**Background**

A maker of inspection equipment sells from a catalogue to site-security firms, fire services and technical colleges. These customers want to watch a site from the air, with one person carrying and flying the craft. The maker needs a camera quadcopter with a three-axis gimbal. It plans to build 150 a year.

**Goals**

- Hover for at least 30 minutes on 80% of the battery's charge, with the camera on board.
- Carry a payload of 0.4 kg, gimbal and camera included.
- In flight, turn the camera at least 120° to each side, and from the horizon to straight down.
- Pack, with antennas off, into a case measuring 650 × 400 × 250 mm inside.
- Be ready to fly within 5 minutes of opening the case, without tools.
- Let customers replace a damaged arm, leg or propeller with ordinary hand tools.

**Constraints**

- Mass without battery: 1.85 kg. Take-off mass must stay below 4 kg, the ceiling of the flight class.
- Battery, already stocked: six cells, 22.2 V, 12 Ah, 138 × 57 × 76 mm, 1.25 kg, XT90 plug.
- Camera, already stocked: 61 × 35 × 18 mm, up to 50 g, 1/4-20 thread in its base, mini USB socket at the back.
- Ready to fly, an arm must stay put when its end is pushed sideways with 40 N.
- A level touchdown at 1 m/s on hard ground must do no damage.
- Use is outdoors in dry weather.
- Build cost: at most EUR 1,500 without battery, with no tooling that 150 craft a year cannot repay.

**Design reasoning**

**What half an hour in the air asks for**

I expect 2.09 kg empty, so 3.34 kg with the battery, or 8.2 N per rotor in hover. With the full 0.4 kg payload, instead of the 0.26 kg gimbal and camera fitted, it is 3.48 kg.

Hover power falls as the propeller grows. A 440 mm propeller needs about 0.2 N m at 2,900 rpm: 61 W a shaft, and about 15 A from the pack for the whole craft, if 73% of its power reaches the shafts. That gives 12 Ah × 0.8 / 15 A = 38 minutes. A 330 mm propeller would need a third more power, about 20 A, and stop at 29 minutes. So the propellers are 440 mm, and the rotors stand 483 mm apart fore and aft, which leaves 43 mm between discs.

**Layout**

| Choice | Taken | Rejected, and why |
|---|---|---|
| Packing | Arms fold aft, blades fold under them | Rigid arms: the motors stand 483 × 585 mm apart, too wide for the case |
| Propellers | Under the arms | Above them, the 220 mm blade would reach the canopy's shoulder, 219 mm from the rotor axis at that height |
| Battery | On the lower plate, through an open upper frame | Hung underneath, its weight would be on the strap, and it would block the camera's view aft |
| Arms and plates | Aluminium and phenolic laminate | Carbon: lighter, but dearer |

Cost decides the last row. The four tubes weigh 231 g in aluminium (82 mm² × 1,040 mm) and would weigh about 137 g in carbon. The 4 kg ceiling still holds with that penalty, but the 1.85 kg target would be missed even without it.

Under the arms, the blade tips pass 16 mm from the front thumb wheels.

**Arms that fold by hand and cannot creep**

Each arm root is an upright barrel between two 2 mm plates, 36 mm apart. Full thrust of 20 N on the rear arm, 343 mm long, becomes a couple of 20 × 343 / 38 = 181 N in the planes of the plates. The upper plate can therefore be laminate.

The tube is a 33 × 17 mm oval with a 1 mm wall. Thrust stresses it to only about 10 MPa. Its size comes from what goes inside: the speed controller sits in the root's plug, and three phase leads run to the motor.

A sideways push of 40 N on the rear arm puts 13.7 N m on the pivot. The thumb nut's disc spring clamps with 210 N, which holds about 0.3 N m a face by friction. So a lock plate, keyed to the arm, puts a 4 mm dog into the lower plate 8.5 mm from the pivot. It carries 1,610 N, or 128 MPa in shear and 1,610 / (4 × 1.4) = 290 MPa in bearing. 7075 bears both: it yields at about 290 MPa in shear and 500 in tension. After 3.5 turns of the nut the dog drops clear.

**Touching down at 1 m/s**

This equals a 50 mm drop. I estimate 100 N on each of three feet, still to be tested. Three legs stand without rocking.

- The 4 mm rod bends over a 58 mm lever: 100 × 58 / 6.28 = 920 MPa. That needs spring steel.
- The leg strip, at its first slot, sees about 300 MPa. 6061 would yield at 275, so it is 7075.
- The legs bend the lower plate and load the nearby spacers. Both are 7075. Each foot puts about 100 N × 121 mm = 12 N m into the plate; the stress in plate and spacers is still to be worked out.

The craft stops at about 300 N / 3.34 kg = 90 m/s². A 0.4 kg payload then pulls with 36 N, or 9 N per rubber damper if they share it evenly. I expect damper lips to pull out near 10 N, so two anti-drop pins back them up, hanging 1.5 mm clear in flight. Lips and pins need a pull test with the load off centre.

**Torque, axis by axis**

| Axis | Needs | Motor gives |
|---|---|---|
| Rotor | 0.2 N m hovering, 0.5 at 20 N thrust | 0.3 rated, 0.5 peak at 18 A |
| Pan | 0.01 N m: 0.15 kg, 14 mm ahead, craft leaning 30° | 0.03 rated |
| Roll | under 0.01 N m: tilt motor and link arm beside the axis | 0.03 rated |
| Tilt | 0.003 N m: 8 g lens, 34 mm ahead | 0.03 rated |

The rotor motors have two ball bearings on a 4 mm shaft. One type of gimbal motor serves all three axes. Its hollow shaft passes the leads, and its inside stops at 152° keep them from being wound up.

**Pieces and processes at 150 a year**

| Pieces | Material | Process and what it asks |
|---|---|---|
| Lower plate | Aluminium 7075, 2 mm | Routed, countersunk, anodised; rounded inside corners |
| Upper, tail, shelf, hanger and carrier plates | Phenolic laminate, 2 mm | Routed flat; through features only |
| Spacers | Aluminium 7075 | Turned, tapped at both ends |
| Arm tubes | Aluminium 6063 | Sawn from profile, drilled |
| Arm roots, motor mounts, leg brackets, gimbal links | Aluminium 6061 | Milled; slots with round ends |
| Lock plates, leg strips, propeller yokes and straps | Aluminium 7075 | Milled or routed |
| Thumb nuts, cup washers | Aluminium 6061 | Turned; the nuts' flutes milled |
| Leg rods | Spring steel | Sawn, painted |
| Canopy, socket collar, camera cradle | PA12 | Powder printed; no mould to repay |
| Battery pads, controller foam | Foam | Laser-cut |
| Power board | FR4 | Etched and placed |

Motors, speed controllers, blades, radios, flight controller, dampers and screws are bought.

**Leads that turn with the joints**

The XT90 socket stands on the tail. A 12 AWG pair runs along the right rail to the power board, which feeds four speed controllers. These are limited to 18 A each, so 72 A in all. Front arm leads lie in loops that pay out as the arm folds. Roll, tilt, camera and sensor leads pass through the gimbal's hollow shafts. There is no main fuse, because a blown one would drop the craft.

**Assembly and repair**

Legs, spacers and power board go on the lower plate first. Each arm is then stood on it and clamped at once. The upper plate closes the frame, the gimbal is hung as a finished unit, and the propellers go on last.

A tube comes off after eight M2.5 screws, without opening the frame. A leg strip with its rod takes two screws, and so does a propeller.

**Check against the brief**

The model that follows weighs 2.09 kg. Its release waits for the maker's answers on mass and on the legs in the picture, the stress in lower plate and spacers, the tests still open and a costing.

| Target | Verdict |
|---|---|
| 30 min hover | Met by calculation: 38 min, or 36 with full payload |
| Payload 0.4 kg | Met: 80 N of thrust against 34 N of weight |
| Camera 120° each side, horizon to straight down | Met: 150° to each side, and 90 + 30 = 120° down from level, within the motor's 152° stops. The camera thus still looks straight down with the nose 30° up, where a travel of 90° would stop 30° short. At 120° it clears the roll link by 15 mm, and its leads twist less than the 150° that those in the pan motor take |
| Case 650 × 400 × 250 mm | Met: about 558 × 327 × 216 mm with the whip off |
| Ready in 5 min | To be tested |
| Repair with hand tools | Met; a damaged arm root means taking off the upper plate |
| 1.85 kg without battery | Missed: about 2.09 kg, or 240 g too much, of which carbon tubes would save only 94 g. Question to the maker: is 2.09 kg acceptable, or should a lighter frame be worked out, at a higher build cost? |
| Take-off below 4 kg | Met: 3.34 kg, or 3.48 with full payload |
| Stocked battery and camera | Met: 59.8 mm between the cable ties for the 57 mm pack, and 35.4 mm between the cradle's lips for the 35 mm camera, which a 1/4-20 screw holds |
| 40 N on an arm | Met by calculation at the rear arm; to be tested |
| Touchdown at 1 m/s | To be tested, once the lower plate's stress is known; a 100 mm drop would bring the rods to their limit |
| Dry weather | Met; motors and frame are open, so rain is excluded |
| EUR 1,500 | Not costed; served by metal and laminate for carbon, printed plastics and shared motors. No moulds are needed, but the tube profile must be found in stock or its die costed |

Three weak spots remain. Looking straight down, the lens hangs 2.5 mm above the level of the feet, so the flight controller must hold the camera level below 2 m. The front legs show in the picture when the camera looks to the side; the maker must be asked whether that will do, or these legs must move. The battery leads disturb the compass, which must be corrected from the measured current.

design.py (build123d, millimetres) builds the pieces and their assembly, and ends with product, the parts list, where each made piece names the folder of its shop programs. Its other words: bodies: what moves as one, the first standing still; joins: how the copies of a body hold; joints: a tree, each at 0 in the pose drawn; stops: copies that meet at the end of a range; followers: pushed along until they touch; cables: drawn only; order: each copy with the way it comes from, and how far; show: about six seconds of the product at work; carries: the load of its use; yearly: how many are made in a year; spec: the ratings, loads, sizes and flows of such a product; drives: what moves each axis; tools: tool points with their payload; balances: it walks, flies, swims or balances. Part 1 of 3:

FILE: design.py
"""Folding camera quadcopter with underslung propellers and a three-axis gimbal. +x is aft, +y is the craft's right."""

import functools
import math

from build123d import *


# ---------------------------------------------------------------- sizes
M2_CLEAR, M25_CLEAR, M3_CLEAR = 2.3, 2.8, 3.3
FOOTED = (Align.CENTER, Align.CENTER, Align.MIN)
HUNG = (Align.CENTER, Align.CENTER, Align.MAX)

# Frame
ARM_Z = 152
PLATE_T = 2
PLATE_GAP = 36
DECK_Z = ARM_Z - PLATE_GAP / 2
BELLY_Z = DECK_Z - PLATE_T
CEILING_Z = DECK_Z + PLATE_GAP
TOP_Z = CEILING_Z + PLATE_T
PLATE_EDGE = [(-176, 28), (-165, 52), (-146, 73), (-139, 88), (-110, 93), (-98, 80), (-22, 58), (-1, 66), (75, 47), (93, 49), (104, 55), (135, 42), (163, 34), (176, 10), (173, 3)]
PLATE_R = 4
BAY_EDGE = [(-55, 15), (-24, 31), (124, 31)]
SPACERS = [(x, s * y) for x, y in ((-160, 47), (-83, 67), (-28, 50), (141, 33)) for s in (-1, 1)] + [(167, 0)]
SPACER_D, SPACER_TAP, SPACER_DRILL = 5, 7, 9
SPACER_GROOVES, SPACER_GROOVE_W, SPACER_GROOVE_D = (10.5, 13), 1.3, 4
BATTERY_X, BATTERY_SIZE = 50, (138, 57, 76)  # 6S4P pack of 18650 cells, 12 Ah, 1250 g, where it balances the craft
STRAP_X, STRAP_Y, STRAP_W, STRAP_T = 34, BATTERY_SIZE[1] / 2 + 1.5, 25, 1.5
PAD_X, PAD_SIZE = 5, (100, 52, 3)
REST_SIZE = (30, 9, PAD_SIZE[2])  # carries the pack's aft end
REST_X = BATTERY_X + (BATTERY_SIZE[0] - REST_SIZE[0]) / 2 - 2
TIES, TIE_Y, TIE_SPAN = [(-14, 180), (15, 0), (66, 0), (115, 0)], 34.7, 7.6  # x and turn of each tie on a rail
SINK_D = 6  # takes an ISO 14581 M3 head flush
CLINCH_HOLE = 4.2  # M3 self-clinching standoff
SIGNAL_SLOT = (-104, 35)
GROMMETS, GROMMET_HOLE, GROMMET_LIP = [(-60, 0), (-162, 0)], (40, 16), 2  # cable ways
WINDOWS = [(-122, 0, 36, 36), (-126, -42, 48, 22), (-126, 42, 48, 22), (-84, 0, 16, 56), (-19, 0, 40, 22), (29, 0, 40, 22)]  # x, y, length, width

# Arms: pivot x, pivot y, heading, distance to the rotor, folding travel, propeller's heading, hand (+1 anticlockwise)
FRONT_PIVOT, FRONT_HEADING, FRONT_REACH, FRONT_FOLD = (-118, 78), 120, 246, 112
REAR_PIVOT, REAR_HEADING, REAR_REACH, REAR_FOLD = (-1, 50), 45, 343, 45
ARMS = {
    "front left": (FRONT_PIVOT[0], -FRONT_PIVOT[1], -FRONT_HEADING, FRONT_REACH, FRONT_FOLD, -25, -1),
    "front right": (*FRONT_PIVOT, FRONT_HEADING, FRONT_REACH, -FRONT_FOLD, 57, 1),
    "rear left": (REAR_PIVOT[0], -REAR_PIVOT[1], -REAR_HEADING, REAR_REACH, REAR_FOLD, 48, 1),
    "rear right": (*REAR_PIVOT, REAR_HEADING, REAR_REACH, -REAR_FOLD, -19, -1),
}
TUBE_H, TUBE_W, TUBE_WALL = 33, 17, 1
TUBE_START, TUBE_SHORT = 10.5, 24  # from the pivot, and short of the rotor
PLUG_PLAY, PLUG_L, LEAD_IN = 0.2, 38, 0.5
PLUG_H, PLUG_W = TUBE_H - 2 * TUBE_WALL - PLUG_PLAY, TUBE_W - 2 * TUBE_WALL - PLUG_PLAY
ROOT_SCREWS = (17.5, 42.5)  # from the pivot
TIP_SCREWS = (57, 32)  # from the rotor
BARREL_R, BARREL_PLAY = 10, 0.2
PIVOT_D, PIVOT_PLAY = 7, 0.1
JOURNAL_UP, JOURNAL_DOWN = PLATE_T + 2 * BARREL_PLAY, PLATE_T - 0.3  # the upper one runs free, the lower one lets the nut clamp
ROOT_TAP, ROOT_DRILL, STUD_SEAT, STUD_L = 9, 11.5, 7.5, 25
LINER_WALL, LINER_GLUE, BUSH_L = 0.3, 0.1, 3  # lined cable ways
ROOT_BORE, ROOT_MOUTH, ROOT_BORE_END = 13, -9, 13  # passes an XT30 plug, 10.2 x 5.2
ROOT_SLOT_W, ROOT_SLOT_H, ROOT_SLOT_X = 6.5, 16.5, (11, 41)  # passes that plug too, and seats the speed controller
BARREL_HOLES, BARREL_HOLE_D, BARREL_HOLE_DEPTH = [(5.5, -5.4), (5.5, 5.4)], 5.5, 31  # lightening holes
PLUG_WINDOW = (17, 14, 3.5)
STOP_R, PEG_D, STOP_SLOT_W, HEEL_R, HEEL_H = 17, 7, 7.4, 4.5, 6  # the stop bears 50 N at the motor
LOCK_T, LOCK_R, LOCK_TAIL_R, LOCK_BORE, LOCK_PLAY = 2, 8, 6, 4.2, 0.1  # lock plate: rides on stud and peg, so that it turns with the arm and never turns the nut
DOG_R, DOG_D, DOG_H = 8.5, 4, 1.7  # its dog enters the lower plate with the arm open or folded, and bears 50 N at the motor
STUD_PITCH, RELEASE_TURNS, NUT_TURNS = 0.7, 3.5, 22  # the dog is clear, and the nut is off
PEG_L = PLATE_T + 2 * LOCK_T  # still keys the dropped lock plate
DISC_D, DISC_BORE, DISC_T, DISC_H = 8, 4.2, 0.4, 0.45  # DIN 2093 A 8 under the nut, pressed from 0.6 to 210 N
WHEEL_D, WHEEL_T, WHEEL_H, WHEEL_HUB_D, WHEEL_FLUTES, FLUTE_R, FLUTE_AT = 20, 5, 12, 8, 6, 3.5, 11.5
CUP_D, CUP_TOP_D, CUP_H, CUP_RIM, CUP_BORE = 8, 6.4, 2.8, 1, 4.8
CUP_FLOOR = 1.3  # keeps the screw's tip inside the root's wall, clear of the speed controller
ESC_SIZE, ESC_X = (40, 6.3, 14), 34  # its phase sockets stand out of the root's plug
VOLTS, MOTOR_AMPS, TOP_RPM = 22.2, 18, 4600  # the speed controllers are set to these limits of current and speed

# Motor mount and motor: z = 0 is the motor's base
MOUNT_DROP = 10
MOUNT_W, MOUNT_T, MOUNT_NOSE, MOUNT_EAR_W, MOUNT_SEAT_Z = 18, 8, 21, 10, 4.5
MOUNT_RIB_T, MOUNT_RIBS = 1.6, [(-6.6, 15, -8), (0, 19, -16), (6.6, 15, -8)]  # y, height, foot
MOUNT_FLANGE_D, MOUNT_FLANGE_T = 33, 2.5
MOUNT_RELIEF_D, MOUNT_RELIEF = 10, 2  # clears the shaft's end
MOUNT_SEAT_D, MOUNT_PANEL = 6, 0.6
MOTOR_D, MOTOR_H, MOTOR_PCD, SHAFT_D = 44.5, 20.5, 25, 4  # 4008 motor face: four M3 on a 25 mm circle
MOTOR_HOLES = [(MOTOR_PCD / 2, 0), (-MOTOR_PCD / 2, 0), (0, MOTOR_PCD / 2), (0, -MOTOR_PCD / 2)]
STATOR_D, STATOR_H, STATOR_Z, AIR_GAP, MAGNET_T = 40, 8, -15, 0.3, 0.9
MOTOR_BEARINGS_Z = (-5.5, -15)

# Propeller: z = 0 is the bell's seat
PROP_R = 220
PROP_SCREW_X = 6  # propeller seat: 4 mm pilot and two M3, 12 mm apart
BLADE_PIVOT_X, BLADE_EYE_D, BLADE_ROOT_D, BLADE_ROOT_T = 16, 6.2, 13, 3
YOKE_W, YOKE_T, YOKE_BOSS_D, YOKE_PAD = 12, 2, 6, (18.4, 9)
PROP_STRAP_T = 1.5
SHIM_D, SHIM_T = 12, 0.25  # PTFE, on both faces of a blade's root
WAVE_D, WAVE_T, WAVE_H, WAVE_FREE, WAVES = 12, 0.2, 0.5, 0.85, 2  # presses with 20 N: 0.02 N m of friction in the hinge, whatever the screw's torque
HUB_GAP = BLADE_ROOT_T + 2 * SHIM_T + WAVE_H
BLADE_FOLD = 118  # each way, until the neck meets the hub
BLADE_EDGE = 0.3  # trailing edge
BLADE_ROWS = [  # radius, leading edge, trailing edge, pitch angle, thickness, camber, rise
    (19, 5.5, -5.5, 0, 2.8, 0, 0), (25, 5.7, -5.7, 2, 2.8, 0, 0), (31, 9, -8, 13, 3, 0.3, -0.5), (38, 15, -14, 19, 3.2, 0.8, -1.5),
    (46, 18, -21, 20, 3.2, 1.3, -2), (55, 18.5, -27, 19, 3.2, 1.7, -2), (65, 18.5, -29, 18, 3.1, 1.9, -2), (80, 18, -27.5, 16, 3, 1.9, -2),
    (100, 17, -25, 13.5, 2.8, 1.8, -2), (125, 15.5, -22, 11.5, 2.5, 1.6, -2), (150, 13.5, -19, 10, 2.2, 1.4, -2), (175, 11.5, -16, 8.5, 1.9, 1.1, -2),
    (195, 9.5, -13.5, 7.5, 1.7, 0.9, -2), (207, 7, -12, 7, 1.5, 0.7, -2), (215, 2, -11, 7, 1.2, 0.4, -2), (PROP_R, -6, -10.5, 7, 0.8, 0.1, -2)]

# Canopy: half outlines at three heights, and the cabin's foot and roof
CANOPY_WALL, CANOPY_SIDE, CANOPY_RECESS = 1.4, 2, (-63, 16)
CHIN_Z, CHIN = 160, [(-180, 26), (-141, 90), (-105, 92), (-93, 67), (-60, 61), (-56, 32), CANOPY_RECESS]
BELT_Z, BELT = 181, [(-194, 28), (-153, 94), (-105, 96), (-93, 67), (-60, 61), (-56, 32), CANOPY_RECESS]
BRIM_Z, BRIM = 195, [(-176, 26), (-132, 95), (-111, 92), (-97, 63), (-63, 48), (-58, 31), CANOPY_RECESS]
CABIN = [(-168, 15), (-142, 45), *BRIM[-3:]]
ROOF = [(-150, 7), (-134, 31), (-62, 41), (-59, 30), CANOPY_RECESS]
ROOF_X, ROOF_Z, ROOF_SLOPE = -134, 211, 4.5
CANOPY_ARCH = [(-138, 157), (-150, 180), (-135, 188), (-106, 186), (-94, 184), (-50, 183), (-50, 157)]
SHORT_POST, LONG_POST = 20, 30
BRIM_POSTS = [(x, s * y) for x, y in ((-169, 25), (-149, 54), (-136, 81)) for s in (-1, 1)]
ROOF_POSTS = [(-70.5, -24), (-70.5, 24)]
ROOF_SEAT_Z = 205.5

# Legs: where the strip's middle line meets the belly, and its heading
LEG_SPLAY = 43
LEGS = [(-63, -57, -128), (-63, 57, 128), (117, 0, 0)]
LEG_T, LEG_TOP_W, LEG_END_W, LEG_START, LEG_END = 5, 13, 9, 3, 93
FERRULE_T, FERRULE_L = 8, 22  # 2 mm of wall round the rod
LEG_SCREWS, LEG_SLOTS, LEG_SLOT = (9, 19), (37, 50, 63), (10, 3.5)
ROD_D, ROD_SEAT, ROD_GLUE = 4, 18, 0.1
ROD_OUT = (FERRULE_T - LEG_T) / 2
CAP_D, CAP_L, CAP_GRIP = 6, 16, 0.3
LEG_L = (BELLY_Z + ROD_OUT * math.sin(math.radians(LEG_SPLAY)) - CAP_D / 2) / math.cos(math.radians(LEG_SPLAY))
ROD_L = round(LEG_L - LEG_END + ROD_SEAT, 1)
BRACKET_W, BRACKET_SCREWS, BRACKET_SCREW_L, BRACKET_TAP, BRACKET_DRILL = 13, (-11, -25), 8, 7, 8.5

# Tail
TAIL_X, TAIL_SIZE, TAIL_LIFT = 143, (36, 58), 3
TAIL_SCREWS = [(TAIL_X - 13, 24.5), (TAIL_X + 13, 24.5)]  # to the right of the socket
SWITCH_AT, SWITCH_BODY, SWITCH_BUSH = (144, -21), 11, 10.5  # its 1/4-40 bush also holds the tail plate
SOCKET_AT, SOCKET_SIZE, SOCKET_PITCH = (145, 13), (21, 10), 11  # XT90
COLLAR_SIZE, COLLAR_H = (26, 15), 13
WHIP_AT, SMA_HOLE = (-38, 36), 6.5  # SMA bulkhead, 1/4-36

# Electronics
PAN_X = -122
BOARD_SQUARE, BOARD_POST, BOARD_T = 45, 10, 1.6
BOARD_SIZE, BOARD_SHIFT = (76, 56), 10
BOARD_HOLES = [(a * BOARD_SQUARE / 2, b * BOARD_SQUARE / 2) for a in (-1, 1) for b in (-1, 1)]
BOARD_Z = DECK_Z + BOARD_POST
ACCESS_D = 6.5  # lets a driver and its screw through to the board and the gimbal hanger
OUTLETS, OUTLET_PITCH = [(10, -21), (10, 21), (36, -21), (36, 21)], 5  # XT30 sockets, in the order of ARMS
INLETS = [(43, 6), (43, -6)]  # battery plus and minus
BOARD_PORTS = [(-23.5, -12), (-23.5, 0), (-23.5, 12)]  # video 12 V, flight controller 5 V, gimbal 12 V
PORT_SIZES = [(4.5, 6, 8), (4.2, 8.2, 7), (5.8, 7.4, 10)]  # JST-PH 2, JST-GH 4 and JST-XH 2 poles: no plug fits another socket
CONTROLLER_X, CONTROLLER_SIZE, FOAM_T = -100, (50, 36, 14), 3
SHELF_X, SHELF_SIZE = -104, (42, 58)
SHELF_POSTS = [(SHELF_X + a * 16, b * 24) for a in (-1, 1) for b in (-1, 1)]
NOSE_HOLE = (-146, 0)
TELEMETRY_AT, VIDEO_AT, RECEIVER_AT = (-76, 44), (101, -31), (76, 22)

# Gimbal: x, y, z from where the pan and roll axes cross
PAN, ROLL, TILT = 17, 42, -21
ROLL_Z = 45
GIMBAL_SPACER, DAMPER_H, DAMPER_HOLE = 3, 12, 7
DAMPERS = [(a * 45, b * 35) for a in (-1, 1) for b in (-1, 1)]
DAMPER_LIP = 1.5
KEEPERS = DAMPERS[1:3]  # anti-drop pins through two opposite dampers catch the gimbal before the lips pull out
KEEPER_D, KEEPER_L, KEEPER_HEAD_D, KEEPER_HEAD_T, KEEPER_GROOVE_D, KEEPER_GROOVE_W = 3, 24, 9, 1, 2.4, 0.6
CLIP_D, CLIP_T, CLIP_H, CLIP_CONE_D, CLIP_GAP = 9.7, 0.2, 1, 7, 1.5  # their washers hang clear of the dampers in flight
KEEPER_GRIP = DAMPER_H + 2 * (PLATE_T + DAMPER_LIP) + CLIP_GAP
HANGER_Z = BELLY_Z - GIMBAL_SPACER - PLATE_T
CARRIER_Z = HANGER_Z - DAMPER_H - PLATE_T
GM_D, GM_H, GM_BASE, GM_BORE, GM_SQUARE = 25, 15, 5, 7, 12  # gimbal motor faces: four M2 on a 12 mm square
GM_PILOT_D, GM_PILOT_H, GM_PILOT_SEAT = 10, 0.8, (10.1, 1)
GM_STOP, GM_STOP_R = 152, 5.2  # a pin in a curved groove ends the bell's travel each way, so that the leads cannot be wound up without power
GM_PIN_D, GM_PIN_TOP, GM_PIN_PLAY = 1.6, 12.7, 0.2
GM_SOCKET = (GM_D / 2 + 2, 0, GM_BASE / 2)
LINK_HOLE = GM_BORE + 2 * LINER_WALL + LINER_GLUE  # a JST-SH plug, 5 x 2.8, passes shafts and bushes beside the other leads
GM_HOLES = [(a * GM_SQUARE / 2, b * GM_SQUARE / 2) for a in (-1, 1) for b in (-1, 1)]
LINK_T, PAN_LEG_T, PAN_LINK_W, ROLL_LINK_W = 4, 10, 17, 12
PAN_FACE = CARRIER_Z - GM_H - ROLL_Z
ROLL_FACE = 31
TILT_X, TILT_FACE = -26, 32
PAN_BEND, ROLL_BEND = 15, 14
PAN_LEAD_Z = 27
CAMERA_SIZE, CAMERA_Y, CRADLE_T = (61, 35, 18), -7.5, 2.5
USB_Y, USB_SOCKET, USB_PLUG, USB_GRIP = -6, (2.5, 7, 3), (3.5, 12, 7), 0.04  # mini USB, gripped by the socket's sprung shell
SENSOR_X, SENSOR_SIZE, SENSOR_SEAT = 17, (14, 14, 1), 0.5
LEAD_GROOVE = 3.2


# ---------------------------------------------------------------- helpers
def both_sides(half):
    """A closed outline, anticlockwise, from its right half listed nose to tail."""
    return [(x, -y) for x, y in half] + half[::-1]


def mirrored(x, y, angle=0):
    return [Location((x, y), angle), Location((x, -y), -angle)]


def turned(profile):
    """A solid of revolution about z from (radius, z) corners."""
    with BuildPart() as part:
        with BuildSketch(Plane.XZ):
            Polygon(*profile, align=None)
        revolve(axis=Axis.Z)
    return part.part


def plate_blank():
    with BuildSketch() as blank:
        Polygon(*both_sides(PLATE_EDGE), align=None)
        fillet(blank.vertices(), PLATE_R)
        with Locations(*SPACERS):
            Circle(M3_CLEAR / 2, mode=Mode.SUBTRACT)
        with Locations(*[arm[:2] for arm in ARMS.values()]):
            Circle(PIVOT_D / 2, mode=Mode.SUBTRACT)
    return blank.sketch


def bracket_holes():
    return [(x + s * math.cos(math.radians(a)), y + s * math.sin(math.radians(a))) for x, y, a in LEGS for s in BRACKET_SCREWS]


# ---------------------------------------------------------------- frame
def make_lower_plate():
    blank = plate_blank()
    with BuildPart() as plate:
        with BuildSketch():
            add(blank)
            with Locations(*[(PAN_X + x, y) for x, y in BOARD_HOLES]):
                Circle(CLINCH_HOLE / 2, mode=Mode.SUBTRACT)
            for x, y, heading, _, fold, _, _ in ARMS.values():  # the ends of these slots stop the arms
                play = math.copysign(math.degrees((STOP_SLOT_W - PEG_D) / 2 / STOP_R), fold)
                with BuildLine(mode=Mode.PRIVATE):
                    way = CenterArc((x, y), STOP_R, heading + 180 + play, fold - 2 * play)
                SlotArc(way, STOP_SLOT_W, mode=Mode.SUBTRACT)
                with Locations(*[Location((x, y), heading + angle) * Pos(-DOG_R, 0) for angle in (0, fold)]):  # for the lock plate's dog
                    Circle((DOG_D + LOCK_PLAY) / 2, mode=Mode.SUBTRACT)
            with Locations(*mirrored(STRAP_X, STRAP_Y)):
                SlotOverall(STRAP_W + 0.5, 3.5, mode=Mode.SUBTRACT)
            with Locations(*mirrored(110, 30, 90)):
                SlotOverall(22, 3.5, mode=Mode.SUBTRACT)
            with Locations(*GROMMETS):
                SlotOverall(*GROMMET_HOLE, rotation=90, mode=Mode.SUBTRACT)
            for x, y, length, width in WINDOWS:
                with Locations((x, y)):
                    RectangleRounded(length, width, 6, mode=Mode.SUBTRACT)
        extrude(amount=PLATE_T)
        with Locations(*[(x, y, PLATE_T) for x, y in bracket_holes()]):
            CounterSinkHole(M3_CLEAR / 2, SINK_D / 2, counter_sink_angle=90)
    return plate.part


def make_upper_plate():
    blank = plate_blank()
    with BuildSketch() as bay:
        Polygon(*both_sides(BAY_EDGE), align=None)
        fillet(bay.vertices(), PLATE_R)
    with BuildPart() as plate:
        with BuildSketch():
            add(blank)
            add(bay.sketch, mode=Mode.SUBTRACT)
            with Locations(*BRIM_POSTS, *ROOF_POSTS, *SHELF_POSTS, *TAIL_SCREWS):
                Circle(M3_CLEAR / 2, mode=Mode.SUBTRACT)
            with Locations(*[(PAN_X + x, y) for x, y in BOARD_HOLES]):
                Circle(ACCESS_D / 2, mode=Mode.SUBTRACT)
            with Locations(*[place for x, _ in TIES for place in mirrored(x, TIE_Y + TIE_SPAN / 2 + 1)]):
                Circle(M3_CLEAR / 2, mode=Mode.SUBTRACT)
            with Locations(WHIP_AT, SWITCH_AT):
                Circle(SMA_HOLE / 2, mode=Mode.SUBTRACT)
            with Locations((SOCKET_AT[0] - SOCKET_SIZE[0] / 2, SOCKET_AT[1])):  # open to the bay, so that the socket goes in and out with its leads on
                SlotOverall(2 * SOCKET_SIZE[0] - 2, SOCKET_SIZE[1] - 2, mode=Mode.SUBTRACT)
            with Locations(*[place for k in range(4) for place in mirrored(-70 + 9 * k, 58 - 1.5 * k, 60)]):
                SlotOverall(11, 3.5, mode=Mode.SUBTRACT)
            with Locations(*[place for x in (-139, -129) for place in mirrored(x, 54, 55)]):
                SlotOverall(18, 3.5, mode=Mode.SUBTRACT)
            with Locations(*mirrored(*SIGNAL_SLOT), Location(NOSE_HOLE, 90)):  # cable ways
                RectangleRounded(26, 12, 3, mode=Mode.SUBTRACT)
        extrude(amount=PLATE_T)
    return plate.part


def make_frame_spacer():
    with BuildPart() as spacer:
        Cylinder(SPACER_D / 2, PLATE_GAP, align=FOOTED)
        for z in SPACER_GROOVES:
            with BuildSketch(Plane.XY.offset(z)):
                Circle(SPACER_D / 2)
                Circle(SPACER_GROOVE_D / 2, mode=Mode.SUBTRACT)
            extrude(amount=SPACER_GROOVE_W, mode=Mode.SUBTRACT)
        with Locations(Pos(0, 0, PLATE_GAP), Rot(180, 0, 0)):
            Cylinder(1.5, SPACER_TAP, align=HUNG, mode=Mode.SUBTRACT)
            Cylinder(1.25, SPACER_DRILL, align=HUNG, mode=Mode.SUBTRACT)
    return spacer.part


def make_tail_plate():
    with BuildPart() as plate:
        with BuildSketch():
            RectangleRounded(*TAIL_SIZE, 3)
            with Locations(*[(x - TAIL_X, y) for x, y in TAIL_SCREWS]):
                Circle(M3_CLEAR / 2, mode=Mode.SUBTRACT)
            with Locations((SWITCH_AT[0] - TAIL_X, SWITCH_AT[1])):
                Circle(SMA_HOLE / 2, mode=Mode.SUBTRACT)
            with Locations((SOCKET_AT[0] - TAIL_X, SOCKET_AT[1])):
                RectangleRounded(COLLAR_SIZE[0] + 0.4, COLLAR_SIZE[1] + 0.4, 2.2, mode=Mode.SUBTRACT)
        extrude(amount=PLATE_T)
    return plate.part


def socket_outline(grow=0):
    """XT90: keyed by two bevelled corners."""
    with BuildSketch() as outline:
        Rectangle(SOCKET_SIZE[0] + 2 * grow, SOCKET_SIZE[1] + 2 * grow)
        chamfer(outline.vertices().group_by(Axis.X)[0], 2.5)
    return outline.sketch


def make_socket_collar():
    pocket = socket_outline(0.1)
    with BuildPart() as collar:
        with BuildSketch():  # flange, clamped between tail plate and upper plate
            RectangleRounded(COLLAR_SIZE[0] + 4, COLLAR_SIZE[1] + 1, 2)
        extrude(amount=TAIL_LIFT)
        with BuildSketch():
            RectangleRounded(*COLLAR_SIZE, 2)
        extrude(amount=COLLAR_H)
        extrude(Pos(0, 0, 6) * pocket, COLLAR_H, mode=Mode.SUBTRACT)
        chamfer(collar.edges().group_by(Axis.Z)[-1], LEAD_IN)
        with BuildSketch():
            SlotOverall(SOCKET_SIZE[0] - 3, SOCKET_SIZE[1] - 3)
        extrude(amount=COLLAR_H, mode=Mode.SUBTRACT)
    return collar.part


def make_shelf():
    with BuildPart() as shelf:
        with BuildSketch():
            RectangleRounded(*SHELF_SIZE, 5)
            with Locations(*[(x - SHELF_X, y) for x, y in SHELF_POSTS]):
                Circle(M3_CLEAR / 2, mode=Mode.SUBTRACT)
            with Locations(*[(PAN_X + x - SHELF_X, y) for x, y in BOARD_HOLES[2:]]):
                Circle(ACCESS_D / 2, mode=Mode.SUBTRACT)
            Circle(9, mode=Mode.SUBTRACT)
        extrude(amount=PLATE_T)
    return shelf.part


def pad(length, width, thickness):
    with BuildPart() as part:
        with BuildSketch():
            RectangleRounded(length, width, 4)
        extrude(amount=thickness)
    return part.part


def make_battery_pad():
    return pad(*PAD_SIZE)


def make_battery_rest():
    return pad(*REST_SIZE)


def make_controller_foam():
    return pad(CONTROLLER_SIZE[0] - 4, CONTROLLER_SIZE[1] - 4, FOAM_T)


# ---------------------------------------------------------------- canopy
def facet_ring(half, z, inset=0, slope=0):
    """An outline at height z, drawn in by inset; with a slope it falls aft from ROOF_X."""
    plane = Plane((ROOF_X, 0, z)).rotated((0, slope, 0))
    with BuildSketch(plane) as ring:
        Polygon(*[(x - ROOF_X, y) for x, y in both_sides(half)], align=None)
        if inset:
            offset(amount=-inset, kind=Kind.INTERSECTION)
    return ring.sketch


def canopy_body(side=0, wall=0):
    wing = [facet_ring(CHIN, CHIN_Z - wall / 10, side), facet_ring(BELT, BELT_Z, side), facet_ring(BRIM, BRIM_Z - wall, side * 0.6)]
    cabin = [facet_ring(CABIN, BRIM_Z - wall, side * 0.6), facet_ring(ROOF, ROOF_Z - wall, side * 0.6, ROOF_SLOPE)]
    with BuildPart() as body:
        loft(wing, ruled=True)
        loft(cabin, ruled=True)
    return body.part


def make_canopy():
    outside, room = canopy_body(), canopy_body(CANOPY_SIDE, CANOPY_WALL)
    with BuildPart() as canopy:
        add(outside)
        add(room, mode=Mode.SUBTRACT)
        with BuildSketch(Plane.XZ):  # arch over the arms
            Polygon(*CANOPY_ARCH, align=None)
        extrude(amount=110, both=True, mode=Mode.SUBTRACT)
        for posts, foot, seat in ((BRIM_POSTS, TOP_Z + SHORT_POST, BRIM_Z - 0.5), (ROOF_POSTS, TOP_Z + LONG_POST, ROOF_SEAT_Z)):
            with Locations(*[(x, y, foot) for x, y in posts]):
                Cylinder(4.2, seat - foot, align=FOOTED)
                Cylinder(M3_CLEAR / 2 + 0.1, 10, mode=Mode.SUBTRACT)
            with Locations(*[(x, y, seat) for x, y in posts]):
                Cylinder(3.1, 3, align=FOOTED, mode=Mode.SUBTRACT)
    return canopy.part


# ---------------------------------------------------------------- arms
def arm_screws(reach):
    return [*ROOT_SCREWS, *[reach - s for s in TIP_SCREWS]]


def arm_tube(reach):
    with BuildPart() as tube:
        with BuildSketch(Plane.YZ.offset(TUBE_START)):
            SlotOverall(TUBE_H, TUBE_W, rotation=90)
            SlotOverall(TUBE_H - 2 * TUBE_WALL, TUBE_W - 2 * TUBE_WALL, rotation=90, mode=Mode.SUBTRACT)
        extrude(amount=reach - TUBE_SHORT - TUBE_START)
        with BuildSketch(Plane.XZ):
            with Locations(*[(s, 0) for s in arm_screws(reach)]):
                Circle(M25_CLEAR / 2)
        extrude(amount=TUBE_W, both=True, mode=Mode.SUBTRACT)
    return tube.part


def make_front_tube():
    return arm_tube(FRONT_REACH)


def make_rear_tube():
    return arm_tube(REAR_REACH)


def heel_outline(at_pivot, at_peg):
    """Two radii joined by their tangents."""
    taper = math.asin((at_pivot - at_peg) / STOP_R)
    with BuildSketch() as outline:
        Polygon(*both_sides([(x - r * math.sin(taper), r * math.cos(taper)) for x, r in ((-STOP_R, at_peg), (0, at_pivot))]), align=None)
        Circle(at_pivot)
        with Locations((-STOP_R, 0)):
            Circle(at_peg)
    return outline.sketch


def make_arm_root():
    low, high = -PLATE_GAP / 2, PLATE_GAP / 2 - BARREL_PLAY
    blend = math.atan2(TUBE_W / 2, TUBE_START) + math.acos(BARREL_R / math.hypot(TUBE_W / 2, TUBE_START))
    heel = heel_outline(BARREL_R, HEEL_R)
    with BuildPart() as root:
        with BuildSketch(Plane.XY.offset(low)):  # barrel, which blends into the tube's flanks
            Circle(BARREL_R)
            Polygon(*both_sides([(BARREL_R * math.cos(blend), BARREL_R * math.sin(blend)), (TUBE_START, TUBE_W / 2)]), align=None)
        extrude(amount=high - low)
        extrude(Pos(0, 0, low) * heel, HEEL_H)
        with Locations((-STOP_R, 0, low)):  # stop peg
            Cylinder(PEG_D / 2, PEG_L, align=HUNG)
        with BuildSketch(Plane.YZ.offset(TUBE_START)):  # plug
            SlotOverall(PLUG_H, PLUG_W, rotation=90)
        extrude(amount=PLUG_L)
        chamfer(root.faces().sort_by(Axis.X)[-1].edges(), LEAD_IN)
        with BuildSketch(Plane.XY.offset(low - JOURNAL_DOWN)):
            Circle((PIVOT_D - PIVOT_PLAY) / 2)
        extrude(amount=high - low + JOURNAL_DOWN + JOURNAL_UP)
        ends = root.faces().filter_by(Plane.XY).sort_by(Axis.Z)
        chamfer([end.edge() for end in (*ends[:2], ends[-1])], 0.3)
        with BuildSketch(Plane.YZ.offset(ROOT_BORE_END)):  # cable way
            Circle(ROOT_BORE / 2)
        extrude(amount=-PLUG_L, mode=Mode.SUBTRACT)
        with BuildSketch():  # the speed controller's seat
            with Locations((sum(ROOT_SLOT_X) / 2, 0)):
                SlotOverall(ROOT_SLOT_X[1] - ROOT_SLOT_X[0], ROOT_SLOT_W)
        extrude(amount=TUBE_H / 2, both=True, mode=Mode.SUBTRACT)
        with BuildSketch(Plane.YZ.offset(TUBE_START + PLUG_L)):
            SlotOverall(ROOT_SLOT_H, ROOT_SLOT_W, rotation=90)
        extrude(amount=-PLUG_L / 2, mode=Mode.SUBTRACT)
        with Locations(*[(s, 0, 0) for s in ROOT_SCREWS]):
            Cylinder(1.25, TUBE_W, rotation=(90, 0, 0), mode=Mode.SUBTRACT)
        for place, thread, core in ((Pos(0, 0, high + JOURNAL_UP), 3, 2.5), (Pos(0, 0, low - JOURNAL_DOWN) * Rot(180, 0, 0), 4, 3.3)):
            with Locations(place):
                Cylinder(thread / 2, ROOT_TAP, align=HUNG, mode=Mode.SUBTRACT)
                Cylinder(core / 2, ROOT_DRILL, align=HUNG, mode=Mode.SUBTRACT)
        with Locations(*[(x, y, high) for x, y in BARREL_HOLES]):
            Cylinder(BARREL_HOLE_D / 2, BARREL_HOLE_DEPTH, align=HUNG, mode=Mode.SUBTRACT)
        with BuildSketch(Plane.XZ):
            with Locations((sum(ROOT_SCREWS) / 2, 0)):
                RectangleRounded(*PLUG_WINDOW)
        extrude(amount=TUBE_W, both=True, mode=Mode.SUBTRACT)
    return root.part


def make_lock_plate():
    outline = heel_outline(LOCK_R, LOCK_TAIL_R)
    with BuildPart() as lock:
        with BuildSketch():
            add(outline)
            Circle(LOCK_BORE / 2, mode=Mode.SUBTRACT)
            with Locations((-STOP_R, 0)):
                SlotCenterToCenter(0.6, PEG_D + LOCK_PLAY, mode=Mode.SUBTRACT)
        extrude(amount=-LOCK_T)
        with Locations((-DOG_R, 0)):
            Cylinder(DOG_D / 2, DOG_H, align=FOOTED)
        chamfer(lock.edges().group_by(Axis.Z)[-1], 0.3)
    return lock.part


def make_thumb_nut():
    with BuildPart() as nut:
        with BuildSketch():
            Circle(WHEEL_D / 2)
        extrude(amount=WHEEL_T)
        chamfer(nut.edges().filter_by(GeomType.CIRCLE), LEAD_IN)
        Cylinder(WHEEL_HUB_D / 2, WHEEL_H, align=FOOTED)
        with PolarLocations(FLUTE_AT, WHEEL_FLUTES):
            Cylinder(FLUTE_R, WHEEL_T, align=FOOTED, mode=Mode.SUBTRACT)
        Cylinder(2, WHEEL_H, align=FOOTED, mode=Mode.SUBTRACT)
    return nut.part


def make_cup_washer():
    return turned([(M25_CLEAR / 2, 0), (CUP_D / 2, 0), (CUP_D / 2, CUP_RIM), (CUP_TOP_D / 2, CUP_H), (CUP_BORE / 2, CUP_H), (CUP_BORE / 2, CUP_FLOOR), (M25_CLEAR / 2, CUP_FLOOR)])


def make_motor_mount():
    with BuildPart() as mount:
        with BuildSketch(Plane.YZ.offset(-TUBE_SHORT)):  # plug; the phase leads pass under it
            with Locations((0, MOUNT_DROP)):
                SlotOverall(PLUG_H, PLUG_W, rotation=90)
                Rectangle(TUBE_W, 2 * MOUNT_DROP, mode=Mode.INTERSECT)
        extrude(amount=-PLUG_L)
        chamfer(mount.faces().sort_by(Axis.X)[0].edges(), LEAD_IN)
        with BuildSketch() as head:
            with Locations((MOUNT_NOSE - MOUNT_W / 2, 0)):
                Circle(MOUNT_W / 2)
                Rectangle(TUBE_SHORT + MOUNT_NOSE - MOUNT_W / 2, MOUNT_W, align=(Align.MAX, Align.CENTER))
            SlotCenterToCenter(MOTOR_PCD, MOUNT_EAR_W, rotation=90)
            fillet([v for v in head.vertices() if abs(v.X) < MOUNT_EAR_W and abs(abs(v.Y) - MOUNT_W / 2) < 0.01], 3.3)
        extrude(amount=MOUNT_T)
        Cylinder(MOUNT_FLANGE_D / 2, MOUNT_FLANGE_T, align=FOOTED)
        for y, height, foot in MOUNT_RIBS:
            with BuildSketch(Plane.XZ.offset(y)):
                Polygon((-TUBE_SHORT, MOUNT_T), (foot, MOUNT_T), (foot, MOUNT_T + 1), (4 - TUBE_SHORT, height), (-TUBE_SHORT, height), align=None)
            extrude(amount=MOUNT_RIB_T / 2, both=True)
        with BuildSketch(Plane.XY.offset(MOUNT_T)):  # sunk panel
            with Locations((7.5, 0)):
                SlotOverall(22, 12)
        extrude(amount=-MOUNT_PANEL, mode=Mode.SUBTRACT)
        with BuildSketch(Plane.XZ):
            with Locations(*[(-s, MOUNT_DROP) for s in TIP_SCREWS]):
                Circle(1.25)
            with Locations((-sum(TIP_SCREWS) / 2, MOUNT_DROP)):
                RectangleRounded(*PLUG_WINDOW)
        extrude(amount=TUBE_W, both=True, mode=Mode.SUBTRACT)
        with Locations(*[(x, y, MOUNT_SEAT_Z) for x, y in MOTOR_HOLES]):
            Cylinder(M3_CLEAR / 2, MOUNT_SEAT_Z, align=HUNG, mode=Mode.SUBTRACT)
            Cylinder(MOUNT_SEAT_D / 2, MOUNT_T, align=FOOTED, mode=Mode.SUBTRACT)
        Cylinder(MOUNT_RELIEF_D / 2, MOUNT_RELIEF, align=FOOTED, mode=Mode.SUBTRACT)
    return mount.part


# ---------------------------------------------------------------- propellers
def blade_point(row, along, skin, hand):
    """A point of a blade section: along is 0 at the leading edge and 1 at the trailing edge; skin is 1 on top, -1 below, 0 on the camber line."""
    radius, lead, trail, pitch, thickness, camber, rise = row
    y = lead + (trail - lead) * along
    fullness = 2.6 * math.sqrt(along) * (1 - along)
    z = rise + y * math.tan(math.radians(pitch)) + camber * 4 * along * (1 - along) + skin * (BLADE_EDGE * along + (thickness - BLADE_EDGE / 3) * fullness) / 2
    return Vector(radius, hand * y, z)


def blade_section(row, hand):
    """An aerofoil with a round nose, from the trailing edge along the underside and back over the top."""
    stations = [k / 5 for k in range(-5, 6)]
    points = [blade_point(row, s * s, math.copysign(1, s), hand) for s in stations]
    return Face(Wire([Edge.make_spline(points, parameters=stations), Edge.make_line(points[-1], points[0])]))


@functools.cache
def blade(hand):
    sections = [blade_section(row, hand) for row in BLADE_ROWS]
    with BuildPart() as part:
        loft(sections)
        with Locations((BLADE_PIVOT_X, 0, 0)):
            Cylinder(BLADE_ROOT_D / 2, BLADE_ROOT_T)
            Cylinder(BLADE_EYE_D / 2, BLADE_ROOT_T, mode=Mode.SUBTRACT)
    return part.part


def make_anticlockwise_blade():
    return blade(1)


def make_clockwise_blade():
    return blade(-1)


def make_propeller_yoke():
    with BuildPart() as yoke:
        with BuildSketch():
            SlotCenterToCenter(2 * BLADE_PIVOT_X, YOKE_W)
        extrude(amount=-YOKE_T)
        with BuildSketch(Plane.XY.offset(-YOKE_T)):  # pad and bosses of one height: all four screws clamp metal on metal
            SlotOverall(*YOKE_PAD)
            with GridLocations(2 * BLADE_PIVOT_X, 0, 2, 1):
                Circle(YOKE_BOSS_D / 2)
        extrude(amount=-HUB_GAP)
        Hole(SHAFT_D / 2 + 0.05)
        with GridLocations(2 * PROP_SCREW_X, 0, 2, 1):
            Hole(M3_CLEAR / 2)
        with GridLocations(2 * BLADE_PIVOT_X, 0, 2, 1):
            Hole(1.5)
    return yoke.part


def make_propeller_strap():
    with BuildPart() as strap:
        with BuildSketch():
            SlotCenterToCenter(2 * BLADE_PIVOT_X, YOKE_W)
            with Locations(*[(s * x, 0) for x in (PROP_SCREW_X, BLADE_PIVOT_X) for s in (-1, 1)]):
                Circle(M3_CLEAR / 2, mode=Mode.SUBTRACT)
        extrude(amount=PROP_STRAP_T)
    return strap.part


def make_blade_shim():
    return turned([(BLADE_EYE_D / 2, 0), (SHIM_D / 2, 0), (SHIM_D / 2, SHIM_T), (BLADE_EYE_D / 2, SHIM_T)])


def make_blade_spring():
    wave = (WAVE_H - WAVE_T) / 2
    angles = [math.radians(a) for a in range(0, 360, 10)]
    rims = [Edge.make_spline([(d / 2 * math.cos(a), d / 2 * math.sin(a), wave + wave * math.cos(WAVES * a)) for a in angles], periodic=True) for d in (BLADE_EYE_D, WAVE_D)]
    with BuildPart() as washer:
        extrude(Face.make_surface_from_curves(*rims), amount=WAVE_T, dir=(0, 0, 1))
    return washer.part


# ---------------------------------------------------------------- legs
def on_leg(along, out):
    """(x, z) of a point along the leg and out from its middle line."""
    s, c = math.sin(math.radians(LEG_SPLAY)), math.cos(math.radians(LEG_SPLAY))
    return along * s + out * c, out * s - along * c


def make_leg_bracket():
    heel = BRACKET_SCREWS[1] - 5
    with BuildPart() as bracket:
        with BuildSketch(Plane.XZ):
            Polygon((-LEG_T / 2 / math.cos(math.radians(LEG_SPLAY)), 0), (heel, 0), (heel, -9), on_leg(24, -13), on_leg(24, -LEG_T / 2), align=None)
        extrude(amount=BRACKET_W / 2, both=True)
        seats = [Pos(x, 0, z) * Rot(0, 90 - LEG_SPLAY, 0) for x, z in (on_leg(s, -LEG_T / 2) for s in LEG_SCREWS)]
        with Locations(*[Pos(x, 0, 0) for x in BRACKET_SCREWS], *seats):
            Cylinder(1.5, BRACKET_TAP, align=HUNG, mode=Mode.SUBTRACT)
            Cylinder(1.25, BRACKET_DRILL, align=HUNG, mode=Mode.SUBTRACT)
    return bracket.part


def make_leg_strip():
    with BuildPart() as strip:
        with BuildSketch() as outline:
            Polygon(*both_sides([(LEG_START, LEG_TOP_W / 2), (LEG_END - 4, LEG_END_W / 2), (LEG_END, LEG_END_W / 2 - 1)]), align=None)
            with Locations(*[(s, 0) for s in LEG_SCREWS]):
                Circle(M3_CLEAR / 2, mode=Mode.SUBTRACT)
            with Locations(*[(s, 0) for s in LEG_SLOTS]):
                SlotOverall(*LEG_SLOT, mode=Mode.SUBTRACT)
        extrude(amount=FERRULE_T)
        with Locations((LEG_END - FERRULE_L, 0, LEG_T)):  # leaves the ferrule round the rod
            Box(LEG_END, LEG_TOP_W, FERRULE_T, align=(Align.MAX, Align.CENTER, Align.MIN), mode=Mode.SUBTRACT)
        with BuildSketch(Plane.YZ.offset(LEG_END)):
            with Locations((0, FERRULE_T / 2)):
                Circle((ROD_D + ROD_GLUE) / 2)
        extrude(amount=-ROD_SEAT, mode=Mode.SUBTRACT)
    return strip.part


def make_leg_rod():
    with BuildPart() as rod:
        Cylinder(ROD_D / 2, ROD_L, align=FOOTED)
    return rod.part


# ---------------------------------------------------------------- gimbal
def damper_plate(length, width):
    """A rectangular middle with a lobe for each damper."""
    x, y = DAMPERS[-1]
    with BuildSketch() as outline:
        Rectangle(length, width)
        for side in (1, -1):
            SlotCenterToCenter(2 * math.hypot(x, y), 16, rotation=side * math.degrees(math.atan2(y, x)))
        fillet([v for v in outline.vertices() if abs(v.X) < length / 2 + 0.01 and abs(v.Y) < width / 2 + 0.01], 4)
        with Locations(*DAMPERS):
            Circle(DAMPER_HOLE / 2, mode=Mode.SUBTRACT)
    return outline.sketch


def make_hanger_plate():
    outline = damper_plate(66, 56)
    with BuildPart() as plate:
        with BuildSketch():
            add(outline)
            RectangleRounded(36, 36, 6, mode=Mode.SUBTRACT)
            with Locations(*BOARD_HOLES):
                Circle(M3_CLEAR / 2, mode=Mode.SUBTRACT)
        extrude(amount=PLATE_T)
    return plate.part


def make_carrier_plate():
    outline = damper_plate(90, 70)
    with BuildPart() as plate:
        with BuildSketch():
            add(outline)
            Circle(GM_PILOT_SEAT[0] / 2, mode=Mode.SUBTRACT)
            with Locations(*GM_HOLES):
                Circle(M2_CLEAR / 2, mode=Mode.SUBTRACT)
            with Locations((0, 20), (0, -20)):  # cable ways
                SlotOverall(16, 8, mode=Mode.SUBTRACT)
            with Locations((27, 0)):
                RectangleRounded(20, 30, 5, mode=Mode.SUBTRACT)
            with Locations(*BOARD_HOLES):
                Circle(ACCESS_D / 2, mode=Mode.SUBTRACT)
        extrude(amount=PLATE_T)
    return plate.part


def link(reach, drop, bend, width, leg):
    """An elbow between two motor faces. One lies on z = 0 about the z axis, and looks up; the other lies on x = reach, drop lower, and looks back along -x."""
    back, front = reach + LINK_T, reach + LINK_T - leg
    swell = [(front, GM_D / 2 + 9 - drop), (reach, GM_D / 2 + 3 - drop)] if leg > LINK_T else []
    with BuildPart() as part:
        with BuildSketch(Plane.XZ) as elbow:
            Polygon((0, 0), (0, -LINK_T), (front, -LINK_T), *swell, (reach, -drop), (back, -drop), (back, 0), align=None)
            fillet(elbow.vertices().sort_by_distance((front, -LINK_T))[0], bend - leg)
            fillet(elbow.vertices().sort_by_distance((back, 0))[0], bend)
            if swell:
                fillet(elbow.vertices().sort_by_distance(swell[1])[0], 5)
        extrude(amount=width / 2, both=True)
        for face in (Pos(0, 0, 0), Pos(reach, 0, -drop) * Rot(0, -90, 0)):
            with Locations(face):
                Cylinder(GM_D / 2, LINK_T, align=HUNG)
        necks = [e for e in part.edges().filter_by(GeomType.LINE) if abs(e.length - LINK_T) < 0.01 and abs(abs(e.center().Y) - width / 2) < 0.01]
        fillet([e for e in necks if e.center().X < GM_D / 2 or e.center().Z < GM_D / 2 - drop], 3.5)
        for face in (Pos(0, 0, 0), Pos(reach, 0, -drop) * Rot(0, -90, 0)):
            with Locations(face):
                Cylinder(GM_PILOT_SEAT[0] / 2, GM_PILOT_SEAT[1], align=HUNG, mode=Mode.SUBTRACT)
                Cylinder(LINK_HOLE / 2, LINK_T, align=HUNG, mode=Mode.SUBTRACT)
                with Locations(*GM_HOLES):
                    Cylinder(M2_CLEAR / 2, LINK_T, align=HUNG, mode=Mode.SUBTRACT)
        if swell:
            with Locations(Pos(front, 0, PAN_LEAD_Z - drop) * Rot(0, -90, 0)):  # cable way
                Cylinder(LINK_HOLE / 2, leg, align=HUNG, mode=Mode.SUBTRACT)
    return part.part


PAN_LINK = (ROLL_FACE, PAN_FACE, PAN_BEND, PAN_LINK_W, PAN_LEG_T)
ROLL_LINK = (TILT_FACE, ROLL_FACE - GM_H - TILT_X, ROLL_BEND, ROLL_LINK_W, LINK_T)


def make_pan_link():
    return link(*PAN_LINK)


def make_roll_link():
    return link(*ROLL_LINK)


def make_camera_cradle():
    """About the tilt axis, y."""
    length, width, height = CAMERA_SIZE
    near, far, floor = CAMERA_Y + width / 2 + 0.2, CAMERA_Y - width / 2 - 0.2, -height / 2
    face = TILT_FACE - GM_H
    with BuildPart() as cradle:
        with BuildSketch(Plane.XY.offset(floor)):
            with Locations((0, CAMERA_Y)):
                RectangleRounded(length - 3, near - far + 2 * CRADLE_T, 1)
                with Locations((-SENSOR_X, 0)):
                    RectangleRounded(16, 24, 4, mode=Mode.SUBTRACT)
                Circle(3.35, mode=Mode.SUBTRACT)  # for the 1/4-20 camera screw
        extrude(amount=-CRADLE_T)
        with BuildSketch(Plane.XY.offset(floor)):  # lips
            with Locations(*[(x, y) for x in (-19, 19) for y in (far - CRADLE_T / 2, near + CRADLE_T / 2)]):
                Rectangle(18, CRADLE_T)
        extrude(amount=5)
        chamfer(cradle.edges().group_by(Axis.Z)[-1], 0.7)
        with BuildSketch(Plane.XZ.offset(-near)):
            Circle(height / 2 + CRADLE_T + 0.5)
        extrude(amount=near - face)
        with Locations(Pos(0, face, 0) * Rot(-90, 0, 0)):
            Cylinder(GM_PILOT_D / 2 + 0.15, GM_PILOT_SEAT[1], align=HUNG, mode=Mode.SUBTRACT)
            Cylinder(GM_BORE / 2, LEAD_GROOVE, align=HUNG, mode=Mode.SUBTRACT)
            with PolarLocations(GM_D / 4, 2, angular_range=180):  # open grooves for the camera's and the sensor's lead
                Box(GM_D / 2, LEAD_GROOVE, LEAD_GROOVE, align=HUNG, mode=Mode.SUBTRACT)
            with Locations(*[(x, y, -LINK_T) for x, y in GM_HOLES]):
                Cylinder(M2_CLEAR / 2 + 0.05, LINK_T, align=FOOTED, mode=Mode.SUBTRACT)
                Cylinder(2.2, face - near - LINK_T, align=HUNG, mode=Mode.SUBTRACT)
        with Locations((SENSOR_X, CAMERA_Y, floor - CRADLE_T)):  # squares the inertial sensor to the camera
            Box(SENSOR_SIZE[0] + 0.4, SENSOR_SIZE[1] + 0.4, SENSOR_SEAT, align=FOOTED, mode=Mode.SUBTRACT)
    return cradle.part


# ---------------------------------------------------------------- bought: rotor motor
def make_motor_base():
    rim = MOTOR_D / 2
    blank = turned([(4.5, 0), (16.5, 0), (rim, -4), (rim, -5.5), (rim - 1.2, -5.5), (16, -1.8), (15, -4), (6.5, -4), (6.5, STATOR_Z), (4.5, STATOR_Z), (4.5, -11), (3.8, -11), (3.8, -5.5), (4.5, -5.5)])
    with BuildPart() as base:
        add(blank)
        with BuildSketch():
            with PolarLocations(18.6, 12):
                RectangleRounded(4.6, 5.8, 1.2)
        extrude(amount=-6, mode=Mode.SUBTRACT)
        with Locations(*MOTOR_HOLES):
            Cylinder(1.5, 4, align=HUNG, mode=Mode.SUBTRACT)
    return base.part


def make_motor_stator():
    with BuildPart() as stator:
        with BuildSketch(Plane.XY.offset(STATOR_Z)):
            Circle(STATOR_D / 2)
            Circle(STATOR_D / 2 - 1, mode=Mode.SUBTRACT)
            with PolarLocations(STATOR_D / 2, 18, 10):
                Rectangle(4, 1.4, mode=Mode.SUBTRACT)
            with PolarLocations(15, 18):
                Rectangle(8.6, 2)
            Circle(12)
            Circle(6.5, mode=Mode.SUBTRACT)
        extrude(amount=STATOR_H)
        with Locations((0, 0, STATOR_Z + STATOR_H / 2)):  # coils
            with PolarLocations(15.8, 18):
                Box(5.6, 4.2, STATOR_H + 2)
    return stator.part


def make_motor_magnet_ring():
    inner = STATOR_D / 2 + AIR_GAP
    with BuildPart() as ring:
        with BuildSketch(Plane.XY.offset(STATOR_Z)):  # 24 magnets
            Circle(inner + MAGNET_T + 0.1)
            Circle(inner, mode=Mode.SUBTRACT)
            with PolarLocations(inner, 24):
                Rectangle(4, 1, mode=Mode.SUBTRACT)
        extrude(amount=STATOR_H)
        with BuildSketch(Plane.XY.offset(-16.5)):
            Circle(MOTOR_D / 2)
            Circle(inner + MAGNET_T, mode=Mode.SUBTRACT)
        extrude(amount=10.5)
    return ring.part


def make_motor_bell():
    rim = MOTOR_D / 2
    blank = turned([(SHAFT_D / 2, STATOR_Z - 0.05), (2.8, STATOR_Z - 0.05), (2.8, -15.8), (9, -15.8), (11, -17.5), (rim - 2, -16.5), (rim, -16.5), (rim - 0.8, -17.8), (10, -19.5), (9, -MOTOR_H), (SHAFT_D / 2, -MOTOR_H)])
    with BuildPart() as bell:
        add(blank)
        with BuildSketch():
            with PolarLocations(15.5, 6, 30):
                RectangleRounded(7, 10, 2.5)
        extrude(amount=-MOTOR_H, mode=Mode.SUBTRACT)
        with GridLocations(2 * PROP_SCREW_X, 0, 2, 1):
            Cylinder(1.5, MOTOR_H, align=HUNG, mode=Mode.SUBTRACT)
    return bell.part


def make_motor_shaft():  # with its retaining clip
    r = SHAFT_D / 2
    return turned([(0, 0.5), (r, 0.5), (r, -0.85), (3.5, -0.85), (3.5, -1.45), (r, -1.45), (r, -MOTOR_H - 3.5), (r - LEAD_IN, -MOTOR_H - 4), (0, -MOTOR_H - 4)])


def make_motor_bearing():  # 684 ZZ, 4 x 9 x 4
    bore = SHAFT_D / 2 + 0.02
    return turned([(bore, 0), (2.8, 0), (2.8, 0.3), (3.8, 0.3), (3.8, 0), (4.5, 0), (4.5, 4), (3.8, 4), (3.8, 3.7), (2.8, 3.7), (2.8, 4), (bore, 4)])


def make_speed_controller():
    with BuildPart() as esc:
        Box(*ESC_SIZE)
        fillet(esc.edges().filter_by(Axis.X), 1.5)
    return esc.part

# ---------------------------------------------------------------- bought: gimbal motor, dampers, camera
def make_gimbal_stator():
    """Base with the angle sensor, bearing tube and nine coils; its face is z = 0."""
    blank = turned([(GM_BORE / 2, -GM_PILOT_H), (GM_PILOT_D / 2 - 0.3, -GM_PILOT_H), (GM_PILOT_D / 2, -0.5), (GM_PILOT_D / 2, 0), (GM_D / 2, 0), (GM_D / 2, GM_BASE - 0.4), (GM_D / 2 - 0.4, GM_BASE), (6.2, GM_BASE), (6.2, 11), (4.05, 11), (4.05, 2.5), (5, 2.5), (5, 1), (GM_BORE / 2, 1)])
    with BuildPart() as stator:
        add(blank)
        with Locations((0, 0, 8.4)):
            with PolarLocations(7.9, 9):
                Box(4.2, 3, 4.8)
        with Locations((GM_STOP_R, 0, GM_BASE)):  # stop pin
            Cylinder(GM_PIN_D / 2, GM_PIN_TOP - GM_BASE, align=FOOTED)
        with Locations(GM_SOCKET):  # two mated JST-SH pairs, for phases and encoder
            Box(4, 10, 3, align=(Align.MAX, Align.CENTER, Align.CENTER))
        with Locations(*GM_HOLES):
            Cylinder(1, 4.5, align=FOOTED, mode=Mode.SUBTRACT)
    return stator.part


def make_gimbal_rotor():
    """Bell with magnets and hollow shaft; its face is z = GM_H."""
    top = GM_H + GM_PILOT_H
    blank = turned([(GM_BORE / 2, 1.05), (4.8, 1.05), (4.8, 2.45), (4, 2.45), (4, 11.2), (10.5, 11.2), (10.5, GM_BASE + 0.4), (GM_D / 2, GM_BASE + 0.4), (GM_D / 2, GM_H - 1), (GM_D / 2 - 1, GM_H), (GM_PILOT_D / 2, GM_H), (GM_PILOT_D / 2, top - 0.3), (GM_PILOT_D / 2 - 0.3, top), (GM_BORE / 2, top)])
    sweep = GM_STOP - math.degrees(GM_PIN_PLAY / 2 / GM_STOP_R)
    with BuildPart() as rotor:
        add(blank)
        with BuildSketch():  # groove for the stop pin
            with BuildLine(mode=Mode.PRIVATE):
                groove = CenterArc((0, 0), GM_STOP_R, -sweep, 2 * sweep)
            SlotArc(groove, GM_PIN_D + GM_PIN_PLAY)
        extrude(amount=GM_PIN_TOP + GM_PIN_PLAY, mode=Mode.SUBTRACT)
        with Locations(*[(x, y, GM_H) for x, y in GM_HOLES]):
            Cylinder(1, 3.8, align=HUNG, mode=Mode.SUBTRACT)
    return rotor.part


def make_damper():
    neck = DAMPER_HOLE / 2
    with BuildPart() as damper:
        with BuildSketch(Plane.XZ):
            with BuildLine():
                Polyline((5, 0), (neck, 0), (neck, -PLATE_T), (5, -PLATE_T), (4, -PLATE_T - DAMPER_LIP), (2, -PLATE_T - DAMPER_LIP), (2, DAMPER_H + PLATE_T + DAMPER_LIP),
                         (4, DAMPER_H + PLATE_T + DAMPER_LIP), (5, DAMPER_H + PLATE_T), (neck, DAMPER_H + PLATE_T), (neck, DAMPER_H), (5, DAMPER_H))
                ThreePointArc((5, DAMPER_H), (7.5, DAMPER_H / 2), (5, 0))
            make_face()
        revolve(axis=Axis.Z)
    return damper.part


def make_anti_drop_pin():  # z = 0 is under its head
    r, head, neck, seat = KEEPER_D / 2, KEEPER_HEAD_D / 2, KEEPER_GROOVE_D / 2, -KEEPER_GRIP - CLIP_H
    return turned([(0, -KEEPER_L), (r - LEAD_IN, -KEEPER_L), (r, 1 - KEEPER_L), (r, seat), (neck, seat), (neck, seat + KEEPER_GROOVE_W), (r, seat + KEEPER_GROOVE_W),
                   (r, 0), (head, 0), (head, KEEPER_HEAD_T), (0, KEEPER_HEAD_T)])


def make_anti_drop_clip():  # a push-on washer, whose teeth snap into the pin's groove
    bore, cone, rim = KEEPER_GROOVE_D / 2, CLIP_CONE_D / 2, CLIP_D / 2
    blank = turned([(bore, -CLIP_H), (cone, -CLIP_T), (rim, -CLIP_T), (rim, 0), (cone, 0), (bore, CLIP_T - CLIP_H)])
    with BuildPart() as clip:
        add(blank)
        with PolarLocations(cone / 2, 4):
            Box(cone, 0.4, CLIP_H, align=HUNG, mode=Mode.SUBTRACT)
    return clip.part


LENS_Y, SINK_X, SEAM_Z, SEAM_W = -3, 8, -3, 0.4


def make_camera_case():
    length, width, height = CAMERA_SIZE
    with BuildPart() as case:
        Box(length, width, height)
        fillet(case.edges().filter_by(Axis.Z), 4)
        fillet(case.edges().group_by(Axis.Z)[-1], 2.5)
        Box(length - 6, width - 6, height - 4, mode=Mode.SUBTRACT)
        with Locations((0, 0, -height / 2)):
            Cylinder(5.5, 6, align=FOOTED)
            Cylinder(3.175, 5.3, align=FOOTED, mode=Mode.SUBTRACT)  # tripod thread, 1/4-20
        with Locations(*[(x, 10, height / 2) for x in (-22, -13, -4)]):  # buttons
            Cylinder(3.3, 0.5, align=FOOTED)
        with Locations((-9, -8, height / 2)):  # status lamp
            Cylinder(1.2, 0.4, align=FOOTED)
        with BuildSketch(Plane.XY.offset(SEAM_Z)):  # seam between the shells
            Rectangle(length, width)
            RectangleRounded(length - 2 * SEAM_W, width - 2 * SEAM_W, 4 - SEAM_W, mode=Mode.SUBTRACT)
        extrude(amount=SEAM_W, mode=Mode.SUBTRACT)
        with Locations((length / 2, USB_Y, 0)):
            Box(*USB_SOCKET, align=(Align.MAX, Align.CENTER, Align.CENTER), mode=Mode.SUBTRACT)
        with Locations((length / 2, 7, 0)):  # card slot
            Box(3, 12, 1.5, mode=Mode.SUBTRACT)
        with Locations((-length / 2, LENS_Y, 0)):
            Cylinder(6.5, 8, rotation=(0, 90, 0), mode=Mode.SUBTRACT)
    return case.part


def make_camera_lens():
    return turned([(0, -8), (6.5, -8), (6.5, 4), (8.5, 4), (8.5, 11), (7.7, 12), (6.5, 12), (6, 11), (0, 11.6)])


def make_camera_board():  # image board
    length, width, _ = CAMERA_SIZE
    with BuildPart() as board:
        with Locations((4, 0, -3)):
            Box(length - 15, width - 7, 1, align=FOOTED)
            Box(14, 14, 2.5, align=FOOTED)
    return board.part


def make_camera_plug():
    """A flat, right-angled mini USB plug; x = 0 lies on the camera's back."""
    with BuildPart() as plug:
        Box(*USB_PLUG, align=(Align.MIN, Align.CENTER, Align.CENTER))
        chamfer(plug.edges().group_by(Axis.X)[-1], 0.8)
        Box(USB_SOCKET[0], USB_SOCKET[1] + USB_GRIP, USB_SOCKET[2] + USB_GRIP, align=(Align.MAX, Align.CENTER, Align.CENTER))
    return plug.part


def make_inertial_sensor():  # board, chip and mated JST-SH pair
    with BuildPart() as sensor:
        Box(*SENSOR_SIZE, align=HUNG)
        with Locations((0, -3, -SENSOR_SIZE[2])):
            Box(3, 3, 1, align=HUNG)
        with Locations((0, SENSOR_SIZE[1] / 2 - 3, -SENSOR_SIZE[2])):
            Box(6, 6, 3, align=HUNG)
    return sensor.part


def make_camera_heat_sink():
    with BuildPart() as sink:
        with BuildSketch() as moon:
            Ellipse(8.5, 10)
            with Locations((1.7, 0)):
                Rectangle(10, 24, align=(Align.MIN, Align.CENTER), mode=Mode.INTERSECT)
            fillet(moon.vertices().group_by(Axis.X)[0], 1.2)
        extrude(amount=0.8)
    return sink.part


# ---------------------------------------------------------------- electrics
def make_power_board():
    with BuildPart() as board:
        with BuildSketch():
            with Locations((BOARD_SHIFT, 0)):
                RectangleRounded(*BOARD_SIZE, 3)
            with Locations(*BOARD_HOLES):
                Circle(1.6, mode=Mode.SUBTRACT)
            with Locations(*INLETS):
                Circle(1.8, mode=Mode.SUBTRACT)
            with Locations(*OUTLETS), GridLocations(OUTLET_PITCH, 0, 2, 1):
                Circle(0.9, mode=Mode.SUBTRACT)
        extrude(amount=BOARD_T)
    return board.part


def module(size, sockets, boss=None):
    """A cased unit standing on z = 0. Each socket (x, y, length along x, length along y) is a keyed JST-GH shroud in its side."""
    with BuildPart() as unit:
        with BuildSketch():
            RectangleRounded(size[0], size[1], 2.5)
        extrude(amount=size[2])
        chamfer(unit.edges().group_by(Axis.Z)[-1], 0.6)
        for x, y, dx, dy in sockets:
            with Locations((x, y, size[2] / 2)):
                Box(dx, dy, 4)
        if boss:
            with Locations((0, 0, size[2])):
                Box(*boss, align=FOOTED)
    return unit.part


def make_flight_controller():
    return module(CONTROLLER_SIZE, [(-4, 18, 24, 3), (-4, -18, 24, 3), (-25, 0, 3, 26)])


def make_satellite_receiver():  # with its patch antenna
    return module((36, 36, 6), [(-18, 8, 3, 10)], (25, 25, 3))


def make_telemetry_radio():
    return module((26, 18, 7), [(-13, 0, 3, 9), (13, -4, 3, 4)])


def make_control_receiver():
    return module((36, 22, 8), [(-18, -6, 3, 7)])


def make_gimbal_controller():
    return module((20, 38, 7), [(10, 0, 3, 30), (-10, 0, 3, 26)])


def make_arming_switch():
    return turned([(0, -SWITCH_BODY), (4, -SWITCH_BODY), (4.5, 0.5 - SWITCH_BODY), (4.5, 0), (3.175, 0), (3.175, SWITCH_BUSH), (0, SWITCH_BUSH)])


def make_arming_button():
    return turned([(0, 0), (2.5, 0), (2.5, 2.5), (2, 3), (0, 3)])


STUB_AT = (-29, 9.5)
